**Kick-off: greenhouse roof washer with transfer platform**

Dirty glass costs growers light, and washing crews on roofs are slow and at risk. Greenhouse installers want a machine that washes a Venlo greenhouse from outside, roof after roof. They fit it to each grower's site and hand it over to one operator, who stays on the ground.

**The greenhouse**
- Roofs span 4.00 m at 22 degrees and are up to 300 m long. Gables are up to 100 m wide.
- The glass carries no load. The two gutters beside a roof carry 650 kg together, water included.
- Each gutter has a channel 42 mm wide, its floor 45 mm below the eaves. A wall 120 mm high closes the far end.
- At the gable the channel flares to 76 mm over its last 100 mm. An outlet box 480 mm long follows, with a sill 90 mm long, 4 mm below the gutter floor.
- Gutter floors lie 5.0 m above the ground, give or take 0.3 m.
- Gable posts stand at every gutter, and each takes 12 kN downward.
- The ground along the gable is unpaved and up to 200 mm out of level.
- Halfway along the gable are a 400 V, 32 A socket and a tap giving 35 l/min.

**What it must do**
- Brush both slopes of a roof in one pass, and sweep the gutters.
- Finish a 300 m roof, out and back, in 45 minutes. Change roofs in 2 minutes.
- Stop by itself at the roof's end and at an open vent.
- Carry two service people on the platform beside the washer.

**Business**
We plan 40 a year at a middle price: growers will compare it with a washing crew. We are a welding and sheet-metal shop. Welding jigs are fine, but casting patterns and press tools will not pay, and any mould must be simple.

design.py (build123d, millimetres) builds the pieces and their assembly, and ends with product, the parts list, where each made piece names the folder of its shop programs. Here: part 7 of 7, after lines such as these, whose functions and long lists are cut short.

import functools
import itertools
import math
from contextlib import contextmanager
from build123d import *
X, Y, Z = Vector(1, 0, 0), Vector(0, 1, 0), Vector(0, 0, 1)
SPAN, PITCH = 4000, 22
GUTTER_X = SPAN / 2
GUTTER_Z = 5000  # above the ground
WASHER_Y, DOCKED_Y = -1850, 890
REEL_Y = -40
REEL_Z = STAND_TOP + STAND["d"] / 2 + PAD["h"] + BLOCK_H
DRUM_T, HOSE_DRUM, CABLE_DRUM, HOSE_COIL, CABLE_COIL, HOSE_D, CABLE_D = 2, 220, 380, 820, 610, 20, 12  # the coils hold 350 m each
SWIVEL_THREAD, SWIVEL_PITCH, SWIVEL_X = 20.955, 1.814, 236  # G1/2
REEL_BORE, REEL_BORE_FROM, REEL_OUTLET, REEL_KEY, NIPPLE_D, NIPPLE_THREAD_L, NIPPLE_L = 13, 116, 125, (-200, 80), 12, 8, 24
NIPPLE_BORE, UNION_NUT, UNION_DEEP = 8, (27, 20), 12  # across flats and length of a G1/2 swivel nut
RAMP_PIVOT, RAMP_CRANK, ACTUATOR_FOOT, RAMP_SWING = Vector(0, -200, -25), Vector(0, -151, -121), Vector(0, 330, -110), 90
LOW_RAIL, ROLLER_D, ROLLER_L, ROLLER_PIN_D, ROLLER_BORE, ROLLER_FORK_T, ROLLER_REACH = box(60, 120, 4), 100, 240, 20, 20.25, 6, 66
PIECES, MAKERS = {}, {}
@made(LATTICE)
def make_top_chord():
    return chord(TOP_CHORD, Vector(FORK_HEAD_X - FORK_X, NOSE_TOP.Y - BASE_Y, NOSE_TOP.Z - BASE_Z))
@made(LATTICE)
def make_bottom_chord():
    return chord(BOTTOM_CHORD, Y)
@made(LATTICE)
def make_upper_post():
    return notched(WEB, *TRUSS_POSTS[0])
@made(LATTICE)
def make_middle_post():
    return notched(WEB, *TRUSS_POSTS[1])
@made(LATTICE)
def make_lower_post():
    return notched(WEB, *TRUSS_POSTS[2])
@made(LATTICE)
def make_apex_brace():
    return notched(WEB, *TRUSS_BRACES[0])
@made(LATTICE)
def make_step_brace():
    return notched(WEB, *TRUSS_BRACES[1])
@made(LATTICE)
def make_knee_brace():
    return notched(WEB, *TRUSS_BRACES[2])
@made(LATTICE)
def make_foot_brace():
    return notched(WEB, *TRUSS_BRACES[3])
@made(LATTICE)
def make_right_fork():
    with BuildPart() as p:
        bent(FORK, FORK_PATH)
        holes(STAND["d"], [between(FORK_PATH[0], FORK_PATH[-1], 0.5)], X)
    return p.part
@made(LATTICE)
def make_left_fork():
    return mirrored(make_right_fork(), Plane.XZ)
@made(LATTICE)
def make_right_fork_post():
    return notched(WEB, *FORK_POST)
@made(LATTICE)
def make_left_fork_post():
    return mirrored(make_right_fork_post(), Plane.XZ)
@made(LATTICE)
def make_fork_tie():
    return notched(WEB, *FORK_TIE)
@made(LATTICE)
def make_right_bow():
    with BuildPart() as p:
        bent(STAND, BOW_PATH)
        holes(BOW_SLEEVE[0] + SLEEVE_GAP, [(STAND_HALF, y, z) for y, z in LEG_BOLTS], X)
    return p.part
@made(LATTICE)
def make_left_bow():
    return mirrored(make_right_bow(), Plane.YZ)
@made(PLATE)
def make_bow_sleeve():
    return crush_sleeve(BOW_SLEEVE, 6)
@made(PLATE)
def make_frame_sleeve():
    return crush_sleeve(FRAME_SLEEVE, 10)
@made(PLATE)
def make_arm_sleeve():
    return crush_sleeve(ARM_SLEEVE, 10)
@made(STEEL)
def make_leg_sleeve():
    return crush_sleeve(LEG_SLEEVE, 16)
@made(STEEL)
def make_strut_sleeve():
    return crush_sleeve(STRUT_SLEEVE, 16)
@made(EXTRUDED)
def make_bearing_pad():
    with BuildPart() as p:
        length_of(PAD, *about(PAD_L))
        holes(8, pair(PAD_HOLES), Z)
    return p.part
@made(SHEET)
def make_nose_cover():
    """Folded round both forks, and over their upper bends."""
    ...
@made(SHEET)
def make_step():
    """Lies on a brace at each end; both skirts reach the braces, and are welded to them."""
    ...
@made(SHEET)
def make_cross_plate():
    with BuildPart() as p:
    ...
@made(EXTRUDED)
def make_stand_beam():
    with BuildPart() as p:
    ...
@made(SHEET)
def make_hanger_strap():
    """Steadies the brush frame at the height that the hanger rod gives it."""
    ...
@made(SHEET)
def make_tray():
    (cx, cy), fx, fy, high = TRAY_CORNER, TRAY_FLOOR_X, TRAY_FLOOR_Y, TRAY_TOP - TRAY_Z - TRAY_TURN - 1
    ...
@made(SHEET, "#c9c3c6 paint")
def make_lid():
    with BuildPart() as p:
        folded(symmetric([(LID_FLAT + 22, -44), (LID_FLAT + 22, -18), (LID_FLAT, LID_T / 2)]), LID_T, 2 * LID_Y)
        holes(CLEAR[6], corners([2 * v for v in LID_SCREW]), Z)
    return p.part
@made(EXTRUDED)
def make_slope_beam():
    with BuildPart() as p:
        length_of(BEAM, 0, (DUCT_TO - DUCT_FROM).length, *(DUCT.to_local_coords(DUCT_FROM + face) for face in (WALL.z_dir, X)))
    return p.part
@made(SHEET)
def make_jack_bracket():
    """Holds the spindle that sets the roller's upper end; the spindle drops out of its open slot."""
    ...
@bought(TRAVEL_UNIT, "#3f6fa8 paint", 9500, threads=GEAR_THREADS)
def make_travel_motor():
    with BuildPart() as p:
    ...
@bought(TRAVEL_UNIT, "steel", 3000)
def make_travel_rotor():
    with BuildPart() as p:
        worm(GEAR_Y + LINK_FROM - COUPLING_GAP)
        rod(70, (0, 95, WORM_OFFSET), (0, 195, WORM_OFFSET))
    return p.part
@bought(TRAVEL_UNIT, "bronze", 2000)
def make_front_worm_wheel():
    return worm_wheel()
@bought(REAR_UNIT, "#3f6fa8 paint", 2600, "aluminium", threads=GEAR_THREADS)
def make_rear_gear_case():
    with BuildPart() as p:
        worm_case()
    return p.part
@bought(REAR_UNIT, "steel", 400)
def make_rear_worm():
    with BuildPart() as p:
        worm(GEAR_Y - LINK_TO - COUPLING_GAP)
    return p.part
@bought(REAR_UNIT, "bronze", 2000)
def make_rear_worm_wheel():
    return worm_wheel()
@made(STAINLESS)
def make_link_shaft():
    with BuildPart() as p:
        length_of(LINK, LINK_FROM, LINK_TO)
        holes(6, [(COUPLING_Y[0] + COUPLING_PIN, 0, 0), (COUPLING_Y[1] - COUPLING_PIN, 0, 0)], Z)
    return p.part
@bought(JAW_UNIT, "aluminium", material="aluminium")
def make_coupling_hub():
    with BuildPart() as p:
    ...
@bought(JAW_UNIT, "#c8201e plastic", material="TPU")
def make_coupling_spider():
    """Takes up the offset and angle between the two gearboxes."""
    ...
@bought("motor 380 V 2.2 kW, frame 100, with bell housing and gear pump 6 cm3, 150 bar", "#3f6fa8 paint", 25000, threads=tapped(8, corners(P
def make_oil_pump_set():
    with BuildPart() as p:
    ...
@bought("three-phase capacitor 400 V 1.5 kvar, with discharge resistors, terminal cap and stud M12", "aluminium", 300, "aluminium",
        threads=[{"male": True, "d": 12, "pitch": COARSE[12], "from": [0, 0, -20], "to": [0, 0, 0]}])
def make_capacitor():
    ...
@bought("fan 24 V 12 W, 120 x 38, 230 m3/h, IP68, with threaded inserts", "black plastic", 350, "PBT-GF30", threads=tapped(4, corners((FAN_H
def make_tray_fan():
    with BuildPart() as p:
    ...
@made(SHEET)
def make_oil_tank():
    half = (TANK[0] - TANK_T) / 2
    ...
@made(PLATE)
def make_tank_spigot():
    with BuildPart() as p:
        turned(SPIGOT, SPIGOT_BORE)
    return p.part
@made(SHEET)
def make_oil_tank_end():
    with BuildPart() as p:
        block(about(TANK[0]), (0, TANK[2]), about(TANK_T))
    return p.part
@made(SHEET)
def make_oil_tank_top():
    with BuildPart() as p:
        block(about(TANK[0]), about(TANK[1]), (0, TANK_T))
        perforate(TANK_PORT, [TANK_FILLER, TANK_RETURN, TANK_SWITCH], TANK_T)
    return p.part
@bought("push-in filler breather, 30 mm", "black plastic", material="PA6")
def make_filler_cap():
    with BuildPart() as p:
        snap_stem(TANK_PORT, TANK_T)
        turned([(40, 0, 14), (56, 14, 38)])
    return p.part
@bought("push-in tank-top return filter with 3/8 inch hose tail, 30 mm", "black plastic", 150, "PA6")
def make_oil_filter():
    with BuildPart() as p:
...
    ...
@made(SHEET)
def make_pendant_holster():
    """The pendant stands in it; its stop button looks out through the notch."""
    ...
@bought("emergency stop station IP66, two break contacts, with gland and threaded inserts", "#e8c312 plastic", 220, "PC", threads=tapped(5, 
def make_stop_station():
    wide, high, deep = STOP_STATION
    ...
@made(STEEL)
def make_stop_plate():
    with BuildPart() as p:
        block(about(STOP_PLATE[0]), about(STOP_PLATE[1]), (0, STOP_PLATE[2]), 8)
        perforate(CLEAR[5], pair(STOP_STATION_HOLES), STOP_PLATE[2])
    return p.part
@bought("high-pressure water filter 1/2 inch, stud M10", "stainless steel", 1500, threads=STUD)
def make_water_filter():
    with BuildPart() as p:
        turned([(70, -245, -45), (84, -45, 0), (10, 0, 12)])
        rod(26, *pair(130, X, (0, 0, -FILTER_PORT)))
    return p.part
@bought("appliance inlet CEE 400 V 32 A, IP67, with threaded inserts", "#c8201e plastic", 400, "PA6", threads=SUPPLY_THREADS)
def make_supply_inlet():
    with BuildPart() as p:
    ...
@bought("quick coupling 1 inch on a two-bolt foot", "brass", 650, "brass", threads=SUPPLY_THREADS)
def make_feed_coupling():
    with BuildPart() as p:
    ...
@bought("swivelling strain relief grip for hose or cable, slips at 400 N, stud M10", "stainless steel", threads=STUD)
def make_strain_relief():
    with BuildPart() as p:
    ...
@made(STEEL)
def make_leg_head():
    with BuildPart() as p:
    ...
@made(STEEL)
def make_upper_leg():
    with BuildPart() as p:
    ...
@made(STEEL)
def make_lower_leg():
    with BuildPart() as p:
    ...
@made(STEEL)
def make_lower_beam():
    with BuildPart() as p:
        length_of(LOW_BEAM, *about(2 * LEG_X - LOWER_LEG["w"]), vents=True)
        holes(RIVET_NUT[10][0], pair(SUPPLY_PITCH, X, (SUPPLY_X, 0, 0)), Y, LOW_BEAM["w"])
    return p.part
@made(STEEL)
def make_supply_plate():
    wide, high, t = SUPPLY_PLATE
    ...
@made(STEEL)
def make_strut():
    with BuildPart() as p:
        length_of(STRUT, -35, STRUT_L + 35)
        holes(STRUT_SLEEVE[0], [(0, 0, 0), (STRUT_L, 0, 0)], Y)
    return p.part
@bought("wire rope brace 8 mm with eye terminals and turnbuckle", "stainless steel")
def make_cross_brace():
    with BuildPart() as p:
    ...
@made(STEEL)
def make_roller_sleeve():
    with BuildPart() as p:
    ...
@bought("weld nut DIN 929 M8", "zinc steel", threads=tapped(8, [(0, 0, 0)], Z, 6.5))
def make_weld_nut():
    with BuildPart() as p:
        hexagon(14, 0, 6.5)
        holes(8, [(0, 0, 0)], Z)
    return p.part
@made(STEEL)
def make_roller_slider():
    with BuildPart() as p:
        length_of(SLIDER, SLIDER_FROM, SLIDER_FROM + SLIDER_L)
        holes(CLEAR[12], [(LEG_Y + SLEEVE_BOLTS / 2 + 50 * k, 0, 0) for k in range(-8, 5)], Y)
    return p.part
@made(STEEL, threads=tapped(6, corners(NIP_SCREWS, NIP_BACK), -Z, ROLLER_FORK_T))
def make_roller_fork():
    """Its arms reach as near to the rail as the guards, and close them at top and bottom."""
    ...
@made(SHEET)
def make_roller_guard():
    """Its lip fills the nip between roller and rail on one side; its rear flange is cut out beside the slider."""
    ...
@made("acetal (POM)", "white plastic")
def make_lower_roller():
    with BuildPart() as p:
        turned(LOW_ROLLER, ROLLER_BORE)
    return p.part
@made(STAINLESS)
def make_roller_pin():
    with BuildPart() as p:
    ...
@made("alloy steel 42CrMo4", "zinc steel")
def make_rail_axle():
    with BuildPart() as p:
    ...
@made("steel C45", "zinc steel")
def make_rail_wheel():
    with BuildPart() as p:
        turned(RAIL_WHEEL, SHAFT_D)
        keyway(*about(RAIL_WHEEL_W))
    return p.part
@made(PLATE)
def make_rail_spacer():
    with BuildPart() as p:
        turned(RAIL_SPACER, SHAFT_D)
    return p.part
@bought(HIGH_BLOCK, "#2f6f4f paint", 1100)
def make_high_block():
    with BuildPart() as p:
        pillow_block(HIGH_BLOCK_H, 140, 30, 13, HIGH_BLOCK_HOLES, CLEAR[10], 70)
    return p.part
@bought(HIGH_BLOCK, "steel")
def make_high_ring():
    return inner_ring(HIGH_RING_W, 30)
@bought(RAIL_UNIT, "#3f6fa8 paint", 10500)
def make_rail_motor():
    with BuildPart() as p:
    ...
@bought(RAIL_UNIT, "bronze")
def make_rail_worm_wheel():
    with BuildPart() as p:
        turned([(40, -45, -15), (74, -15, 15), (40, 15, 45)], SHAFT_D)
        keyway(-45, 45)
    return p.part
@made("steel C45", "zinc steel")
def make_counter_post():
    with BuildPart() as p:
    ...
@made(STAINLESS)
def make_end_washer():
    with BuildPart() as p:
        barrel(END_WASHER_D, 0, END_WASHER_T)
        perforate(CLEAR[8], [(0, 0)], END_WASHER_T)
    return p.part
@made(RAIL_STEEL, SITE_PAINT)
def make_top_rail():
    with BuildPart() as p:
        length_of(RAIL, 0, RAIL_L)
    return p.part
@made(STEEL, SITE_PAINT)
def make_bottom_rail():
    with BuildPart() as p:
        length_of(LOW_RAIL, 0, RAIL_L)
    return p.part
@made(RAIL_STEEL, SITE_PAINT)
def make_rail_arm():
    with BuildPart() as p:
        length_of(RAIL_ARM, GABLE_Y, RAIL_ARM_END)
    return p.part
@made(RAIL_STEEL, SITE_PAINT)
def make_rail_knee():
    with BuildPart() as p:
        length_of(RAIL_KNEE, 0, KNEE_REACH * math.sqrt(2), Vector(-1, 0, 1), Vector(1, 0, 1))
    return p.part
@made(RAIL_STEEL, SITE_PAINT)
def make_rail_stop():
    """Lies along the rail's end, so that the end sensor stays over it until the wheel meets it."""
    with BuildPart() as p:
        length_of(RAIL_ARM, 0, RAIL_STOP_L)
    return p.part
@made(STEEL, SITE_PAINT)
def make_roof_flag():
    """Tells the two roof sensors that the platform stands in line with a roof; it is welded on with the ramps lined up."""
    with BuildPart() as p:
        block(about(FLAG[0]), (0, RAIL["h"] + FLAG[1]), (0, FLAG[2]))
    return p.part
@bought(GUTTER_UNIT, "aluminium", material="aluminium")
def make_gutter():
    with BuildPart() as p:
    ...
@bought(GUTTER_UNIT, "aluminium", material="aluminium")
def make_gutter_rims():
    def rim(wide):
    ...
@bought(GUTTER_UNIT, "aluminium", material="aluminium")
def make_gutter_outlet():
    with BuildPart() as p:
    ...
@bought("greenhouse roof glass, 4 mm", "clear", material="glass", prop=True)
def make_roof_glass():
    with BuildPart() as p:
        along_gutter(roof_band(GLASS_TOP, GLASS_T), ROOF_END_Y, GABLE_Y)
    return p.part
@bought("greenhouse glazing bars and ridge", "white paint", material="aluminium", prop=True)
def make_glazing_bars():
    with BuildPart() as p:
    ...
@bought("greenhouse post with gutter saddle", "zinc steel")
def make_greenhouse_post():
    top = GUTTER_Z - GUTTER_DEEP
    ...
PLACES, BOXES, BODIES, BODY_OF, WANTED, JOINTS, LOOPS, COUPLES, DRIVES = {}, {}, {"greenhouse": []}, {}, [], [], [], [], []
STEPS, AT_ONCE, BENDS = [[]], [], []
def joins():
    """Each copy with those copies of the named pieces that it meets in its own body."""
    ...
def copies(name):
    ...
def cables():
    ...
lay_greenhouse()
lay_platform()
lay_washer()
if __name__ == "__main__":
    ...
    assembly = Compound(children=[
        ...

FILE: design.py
        *copies("Control lid"),  # Control lid
        *copies("Pendant holster"),  # Pendant holster
        *copies("Stop plate"),  # Stop plate
        *copies("Stop station"),  # Stop station
        *copies("Cable gland"),  # Cable gland
        *copies("Cable gland nut"),  # Cable gland nut
        *copies("Small gland"),  # Small gland
        *copies("Small gland nut"),  # Small gland nut
        *copies("Antenna"),  # Antenna
        *copies("Wind gauge"),  # Wind gauge
        *copies("Pendant"),  # Pendant
        *copies("Button screw M5x10"),  # Button screw M5x10
        *copies("Hand post"),  # Hand post
        *copies("Post plug"),  # Post plug
        *copies("Ladder stile"),  # Ladder stile
        *copies("Ladder rung"),  # Ladder rung
        *copies("Stile cap"),  # Stile cap
        *copies("Shield staple"),  # Shield staple
        *copies("Climb shield"),  # Climb shield
        *copies("Padlock shackle"),  # Padlock shackle
        *copies("Padlock body"),  # Padlock body
        *copies("Scaffold clamp"),  # Scaffold clamp
        *copies("Clamp cap"),  # Clamp cap
        *copies("Cap screw M6x20"),  # Cap screw M6x20
        *copies("Water filter"),  # Water filter
        *copies("Deck bushing"),  # Deck bushing
        *copies("Pedestal foot"),  # Pedestal foot
        *copies("Pedestal"),  # Pedestal
        *copies("Pedestal top"),  # Pedestal top
        *copies("Pedestal cover"),  # Pedestal cover
        *copies("Earth stud"),  # Earth stud
        *copies("Lock nut M6"),  # Lock nut M6
        *copies("Deck cabinet"),  # Deck cabinet
        *copies("Long mounting rail"),  # Long mounting rail
        *copies("Door hinge pin"),  # Door hinge pin
        *copies("Clinch nut M6"),  # Clinch nut M6
        *copies("Standoff"),  # Standoff
        *copies("Driver board"),  # Driver board
        *copies("Cap screw M3x6"),  # Cap screw M3x6
        *copies("Controller"),  # Controller
        *copies("Power supply"),  # Power supply
        *copies("Radio"),  # Radio
        *copies("Safety relay"),  # Safety relay
        *copies("Terminal strip"),  # Terminal strip
        *copies("Signal strip"),  # Signal strip
        *copies("Residual breaker"),  # Residual breaker
        *copies("Inverter"),  # Inverter
        *copies("Circuit breaker"),  # Circuit breaker
        *copies("Motor breaker"),  # Motor breaker
        *copies("Contactor"),  # Contactor
        *copies("Deck door"),  # Deck door
        *copies("Door hinge socket"),  # Door hinge socket
        *copies("Deck door seal"),  # Deck door seal
        *copies("Stop button"),  # Stop button
        *copies("Main switch"),  # Main switch
        *copies("Selector"),  # Selector
        *copies("Fault lamp"),  # Fault lamp
        *copies("Lock body"),  # Lock body
        *copies("Lock spindle"),  # Lock spindle
        *copies("Lock tongue"),  # Lock tongue
        *copies("Cap screw M6x25"),  # Cap screw M6x25
        *copies("Cap screw M6x12"),  # Cap screw M6x12
        *copies("Pump skid"),  # Pump skid
        *copies("Table leg"),  # Table leg
        *copies("Table top"),  # Table top
        *copies("Table handle"),  # Table handle
        *copies("Table bar"),  # Table bar
        *copies("Handle plug"),  # Handle plug
        *copies("Water pump"),  # Water pump
        *copies("Float tank"),  # Float tank
        *copies("Pressure switch"),  # Pressure switch
        *copies("Lock nut M8"),  # Lock nut M8
        *copies("Catch toe"),  # Catch toe
        *copies("Tray"),  # Tray
        *copies("Bottom chord"),  # Bottom chord
        *copies("Upper post"),  # Upper post
        *copies("Middle post"),  # Middle post
        *copies("Lower post"),  # Lower post
        *copies("Apex brace"),  # Apex brace
        *copies("Step brace"),  # Step brace
        *copies("Knee brace"),  # Knee brace
        *copies("Foot brace"),  # Foot brace
        *copies("Step"),  # Step
        *copies("Top chord"),  # Top chord
        *copies("Slope beam"),  # Slope beam
        *copies("Jack bracket"),  # Jack bracket
        *copies("Right bow"),  # Right bow
        *copies("Right fork"),  # Right fork
        *copies("Right fork post"),  # Right fork post
        *copies("Bearing pad"),  # Bearing pad
        *copies("Left fork"),  # Left fork
        *copies("Left fork post"),  # Left fork post
        *copies("Bow sleeve"),  # Bow sleeve
        *copies("Cross plate"),  # Cross plate
        *copies("Left bow"),  # Left bow
        *copies("Fork tie"),  # Fork tie
        *copies("Nose cover"),  # Nose cover
        *copies("Hanger strap"),  # Hanger strap
        *copies("Stand beam"),  # Stand beam
        *copies("Water splitter"),  # Water splitter
        *copies("Sensor box"),  # Sensor box
        *copies("Cap screw M4x12"),  # Cap screw M4x12
        *copies("Travel motor"),  # Travel motor
        *copies("Travel rotor"),  # Travel rotor
        *copies("Front worm wheel"),  # Front worm wheel
        *copies("Coupling hub"),  # Coupling hub
        *copies("Coupling spider"),  # Coupling spider
        *copies("Link shaft"),  # Link shaft
        *copies("Rear gear case"),  # Rear gear case
        *copies("Rear worm"),  # Rear worm
        *copies("Rear worm wheel"),  # Rear worm wheel
        *copies("Pin 6x40"),  # Pin 6x40
        *copies("Cardan tube"),  # Cardan tube
        *copies("Tube yoke"),  # Tube yoke
        *copies("Joint cross"),  # Joint cross
        *copies("Shaft yoke"),  # Shaft yoke
        *copies("Pin 8x40"),  # Pin 8x40
        *copies("Joint boot"),  # Joint boot
        *copies("Wheel axle"),  # Wheel axle
        *copies("Key 18"),  # Key 18
        *copies("Wheel"),  # Wheel
        *copies("Tread"),  # Tread
        *copies("Axle spacer"),  # Axle spacer
        *copies("Pillow block"),  # Pillow block
        *copies("Pillow ring"),  # Pillow ring
        *copies("Cap screw M8x25"),  # Cap screw M8x25
        *copies("Wheel switch"),  # Wheel switch
        *copies("Switch leaf"),  # Switch leaf
        *copies("Oil pump set"),  # Oil pump set
        *copies("Capacitor"),  # Capacitor
        *copies("Tray fan"),  # Tray fan
        *copies("Valve block"),  # Valve block
        *copies("Oil cooler"),  # Oil cooler
        *copies("Oil tank"),  # Oil tank
        *copies("Oil tank end"),  # Oil tank end
        *copies("Oil tank top"),  # Oil tank top
        *copies("Tank spigot"),  # Tank spigot
        *copies("Filler cap"),  # Filler cap
        *copies("Oil filter"),  # Oil filter
        *copies("Oil switch"),  # Oil switch
        *copies("Anchor eye"),  # Anchor eye
        *copies("Cap screw M12x30"),  # Cap screw M12x30
        *copies("Anchor backing"),  # Anchor backing
        *copies("Lamp"),  # Lamp
        *copies("Tray grommet"),  # Tray grommet
        *copies("Threaded rod M10"),  # Threaded rod M10
        *copies("Drive plate"),  # Drive plate
        *copies("Guide bush"),  # Guide bush
        *copies("Guide rod"),  # Guide rod
        *copies("Cable spindle"),  # Cable spindle
        *copies("Cable follower"),  # Cable follower
        *copies("Guide carriage"),  # Guide carriage
        *copies("Guide sprocket"),  # Guide sprocket
        *copies("Roller holder"),  # Roller holder
        *copies("Fairlead"),  # Fairlead
        *copies("Guide plate"),  # Guide plate
        *copies("Cap screw M6x40"),  # Cap screw M6x40
        *copies("Orbital motor"),  # Orbital motor
        *copies("Orbital shaft"),  # Orbital shaft
        *copies("Cap screw M12x40"),  # Cap screw M12x40
        *copies("Motor sprocket"),  # Motor sprocket
        *copies("Reel rim"),  # Reel rim
        *copies("Reel spoke"),  # Reel spoke
        *copies("Reel hub"),  # Reel hub
        *copies("Cable drum"),  # Cable drum
        *copies("Reel shaft"),  # Reel shaft
        *copies("Key 80"),  # Key 80
        *copies("Reel nipple"),  # Reel nipple
        *copies("Hose fitting"),  # Hose fitting
        *copies("Reel junction"),  # Reel junction
        *copies("Wide washer"),  # Wide washer
        *copies("Cap screw M12x45"),  # Cap screw M12x45
        *copies("Reel sprocket"),  # Reel sprocket
        *copies("Slip ring rotor"),  # Slip ring rotor
        *copies("Slip ring body"),  # Slip ring body
        *copies("Tapping screw 13"),  # Tapping screw 13
        *copies("Long chain"),  # Long chain
        *copies("Short chain"),  # Short chain
        *copies("Right chain guard"),  # Right chain guard
        *copies("Guide cover"),  # Guide cover
        *copies("Button screw M4x10"),  # Button screw M4x10
        *copies("Cable coil"),  # Cable coil
        *copies("Hose spindle"),  # Hose spindle
        *copies("Hose follower"),  # Hose follower
        *copies("Hose drum"),  # Hose drum
        *copies("Swivel rotor"),  # Swivel rotor
        *copies("Swivel body"),  # Swivel body
        *copies("Left chain guard"),  # Left chain guard
        *copies("Hose coil"),  # Hose coil
        *copies("Washer cabinet"),  # Washer cabinet
        *copies("Mounting rail"),  # Mounting rail
        *copies("Washer door"),  # Washer door
        *copies("Washer door seal"),  # Washer door seal
        *copies("Push button"),  # Push button
        *copies("Brush frame"),  # Brush frame
        *copies("Brush arch"),  # Brush arch
        *copies("Head plate"),  # Head plate
        *copies("Jack boss"),  # Jack boss
        *copies("Frame sleeve"),  # Frame sleeve
        *copies("Motor plate"),  # Motor plate
        *copies("Disc bracket"),  # Disc bracket
        *copies("Spray lug"),  # Spray lug
        *copies("Spray tube"),  # Spray tube
        *copies("Hose tail"),  # Hose tail
        *copies("Drain valve"),  # Drain valve
        *copies("Threaded rod M16"),  # Threaded rod M16
        *copies("Nut M16"),  # Nut M16
        *copies("Roller core"),  # Roller core
        *copies("Stub hub"),  # Stub hub
        *copies("Drive hub"),  # Drive hub
        *copies("Roller stub"),  # Roller stub
        *copies("Key strip"),  # Key strip
        *copies("Stiff brush ring"),  # Stiff brush ring
        *copies("Soft brush ring"),  # Soft brush ring
        *copies("Ring collar"),  # Ring collar
        *copies("Set screw M8x12"),  # Set screw M8x12
        *copies("Flange bearing"),  # Flange bearing
        *copies("Flange ring"),  # Flange ring
        *copies("Disc motor"),  # Disc motor
        *copies("Disc shaft"),  # Disc shaft
        *copies("Disc brush"),  # Disc brush
        *copies("Splash guard"),  # Splash guard
        *copies("Jack crank"),  # Jack crank
        *copies("Cap screw M10x50"),  # Cap screw M10x50
        *copies("Feeler bracket"),  # Feeler bracket
        *copies("Chord bolt"),  # Chord bolt
        *copies("Feeler switch"),  # Feeler switch
        *copies("Cap screw M5x12"),  # Cap screw M5x12
        *copies("Feeler"),  # Feeler
        *copies("Cap screw M5x20"),  # Cap screw M5x20
        *copies("Arm saddle"),  # Arm saddle
        *copies("Arm cheek"),  # Arm cheek
        *copies("Cap screw M10x16"),  # Cap screw M10x16
        *copies("Hood wrap"),  # Hood wrap
        *copies("Inner hood side"),  # Inner hood side
        *copies("Outer hood side"),  # Outer hood side
        *copies("Hood lug"),  # Hood lug
        *copies("Brush arm"),  # Brush arm
        *copies("Hose bar"),  # Hose bar
        *copies("Arm sleeve"),  # Arm sleeve
        *copies("Arm plug"),  # Arm plug
        *copies("Sweep motor"),  # Sweep motor
        *copies("Sweep shaft"),  # Sweep shaft
        *copies("Gutter brush"),  # Gutter brush
        *copies("Cap screw M8x40"),  # Cap screw M8x40
        *copies("Motor cover"),  # Motor cover
        *copies("Motor cover top"),  # Motor cover top
        *copies("Cap screw M10x65"),  # Cap screw M10x65
        *copies("Lid"),  # Lid
        *copies("Button screw M6x12"),  # Button screw M6x12
    ])

    DOCK, HOSE_REEL = DOCKED_Y - WASHER_Y, Vector(-GUTTER_X, WASHER_Y + REEL_Y, GUTTER_Z + REEL_Z)
    HOSE_MOUTH = HOSE_REEL - X * REEL_OUTLET + ON_NIPPLE.from_local_coords(FITTING_PATH[-1] - FITTING_WAY * 3)
    BRUSHES = ("right roller brush", "left roller brush", "right disc brush", "left disc brush", "gutter brush")

    def washing(travel, turns, seconds):
        """The brushes turn while the washer runs, and both reels keep up with it."""
        reels = {"hose reel": -round(math.degrees(2 * travel / HOSE_COIL)), "cable reel": -round(math.degrees(2 * travel / CABLE_COIL))}
        return {"move": {"washer travel": travel, **reels, **{name: 360 * turns for name in BRUSHES}}, "seconds": seconds, "steady": True}

    product = {
        "name": "Greenhouse roof washer with transfer platform",
        "yearly": 40,

        "pieces": {name: PIECES[name] for name in PLACES},
        "bodies": BODIES,
        "joins": joins(),
        "joints": JOINTS,
        "loops": LOOPS,
        "couples": COUPLES,
        "drives": DRIVES,
        "bends": BENDS,  # the wheel switches trip on the gutters' end walls and on the wheel stops; the gutter brush's bristles sweep over one
        "tools": [{"on": "Hose drum-1", "at": list(HOSE_REEL), "payload_kg": 44}],  # the water in the hose
        #   rail motors, 2 x 1.2 A: C6 breaker, the deck inverter, a 4 x 1.5 cable each; water pump, 8.5 A: breaker and contactor 1, 4 x 2.5;
        #   washer, 5.9 A at most: breaker set to 6.5 A, which guards the wound cable, and contactor 2, reeling cable 4 x 1.5, slip ring, washer
        #   cabinet's main switch. From there: oil pump, 4.9 A, with a 1.5 kvar capacitor on its terminals: breaker and contactor 1, 4 x 1.5;
        #   gutter brush, 1.1 A: breaker 2, and contactor 2 or, to reverse it, 3, 4 x 1.5;
        #   travel motor, 1.6 A, and its brake: C6 breaker, the washer's inverter and its brake relay, 7 x 1.5.
        #   The pump starts first, unloaded, at 270 V; the other motors follow, and the 24 V supply works down to 180 V.
        # 24 V, 10 A: one power supply in each cabinet, behind the C6 breaker, for controller, radio and safety relay, and through that the fused
        #   driver board. A controller output switches each contactor's coil; the gutter brush's two lock each other out by their break contacts.
        #   Washer, 27 of 32 inputs: on each side two wheel switches, two feeler switches and the reel sensor, by a sensor box and its 8 x 0.5 trunk,
        #   and the oil switch (2), all on the signal strip; door (11); safety relay, inverter and breakers (4). Four solenoid valves (brushes, cable
        #   reel, hose reel, bypass), 1.3 A each: the driver board, 5 x 1; two lamps, and the tray's fan, 0.5 A: a controller output each, 2 x 0.5.
        #   The fan carries off the tray's 0.6 kW with its air 7 K warmer. A reel that stands still stops the travel.
        #   Platform, 25 inputs: two roof sensors, two end-of-rail sensors, dock sensor, wind gauge, pressure switch and the actuators' four end switches, on the signal strip;
        #   pendant (7); cabinet (2); gate; safety relay, inverter and breakers (4). Two ramp actuators, 3 A each: two relays of the driver board each, 2 x 1.5.
        #   The platform runs only with the washer docked and both ramps up, and creeps from the first roof sensor's signal to the second's;
        #   the washer leaves only with both roof sensors on and both ramps down. Above a set wind the gauge's output opens, and the radio calls the washer home.
        #   Each radio has a coax lead to a whip antenna on its cabinet's top: +27 dBm, less 82 dB over 350 m, leaves 50 dB in hand.
        # Earth: a core of every 400 V cable; each cabinet, each door, the washer's frame and the deck's pedestal have a stud and a wire.
        # Stops: the buttons on the deck's cabinet, on the control box and on both legs, 4 x 0.5 each, and the pendant's, in its 16 x 0.5 lead, open the
        #   deck's safety relay, which cuts the coils of both contactors (water pump, and the washer's whole supply), the inverter's enable and the
        #   driver board. So does the gate's switch, and only the pendant, on the ground, resets it: the washer never docks with a person on the deck.
        #   With the deck's selector at service the washer has its supply again, and creeps only while its own buttons are held. The washer's stop
        #   opens its own relay, which cuts the same there and the radio's stop input; the deck radio's relay then cuts water pump, inverter and board.
        # Oil, 8.2 l/min, passes the brush motors in series, then the reel gallery. At rated torque a roller takes 37 bar, a disc brush 14, and hoses,
        #   valves, cooler and filter 8: 110 bar and 1.8 kW going out, with the gallery open to tank and the lines drawn off against the 10 bar brake
        #   valves. Coming back the gallery stands at 25 bar: 135 of 150 bar, and 2.2 kW. The reels take 2.9 to 6.3 l/min and the gallery's relief
        #   valve the rest, so the rollers keep their 156 rpm. Each reel's reducing valve gives it 23 bar: 35 N m, a pull of 90 N on the full hose
        #   drum and at most 320 N on the empty one, under the 400 N at which the grips slip. A brush reaches its peak only while the others idle.
        #   Suction is flooded, at 0.8 m/s. The cooler gives 0.9 kW to the wash water, with the oil 9 K above it; the oil switch stops the pump at 70 C.
        # Water, 30 l/min: float tank, pump (suction 1 m/s), filter, hose reel, swivel, cooler, splitter, spray tubes. The wound hose takes 55 bar,
        #   fittings and cooler 4, the 40 jets 3: 62 of 70 bar, and 3.6 of 4 kW. When the water fails, the pressure switch stops pump and washer.
        "cables": cables(),
        "order": STEPS[0],
        "show": [washing(-800, 2, 1), washing(DOCK, 8, 2.5), {"move": {"right ramp": RAMP_SWING, "left ramp": RAMP_SWING}, "seconds": 0.7},
                 {"move": {"platform travel": SPAN, **{f"{side} lower roller": -round(math.degrees(2 * SPAN / ROLLER_D)) for side in ("right", "left")}}, "seconds": 2},
                 {"move": {"right ramp": 0, "left ramp": 0}, "seconds": 0.7}, washing(0, 13, 2)],
        "carries": [{"on": ["Plank-3", "Plank-8"], "newtons": 2000}],  # two people
        "stands": False,
        "mounted": [f"Greenhouse post-{k + 1}" for k in range(len(PLACES["Greenhouse post"]))],
        "spec": {"grams": 1900000, "volts": 400, "watts": 9050,  # an estimate: washer 500 kg, platform 900 kg, rails, gutters and posts 500 kg
                 "flows": [{"of": "water", "bar": 62, "in": list(HOSE_MOUTH), "out": list(HOSE_REEL - X * SWIVEL_X), "bore": NIPPLE_BORE}]},  # through the reel's shaft; hoses do the rest
    }
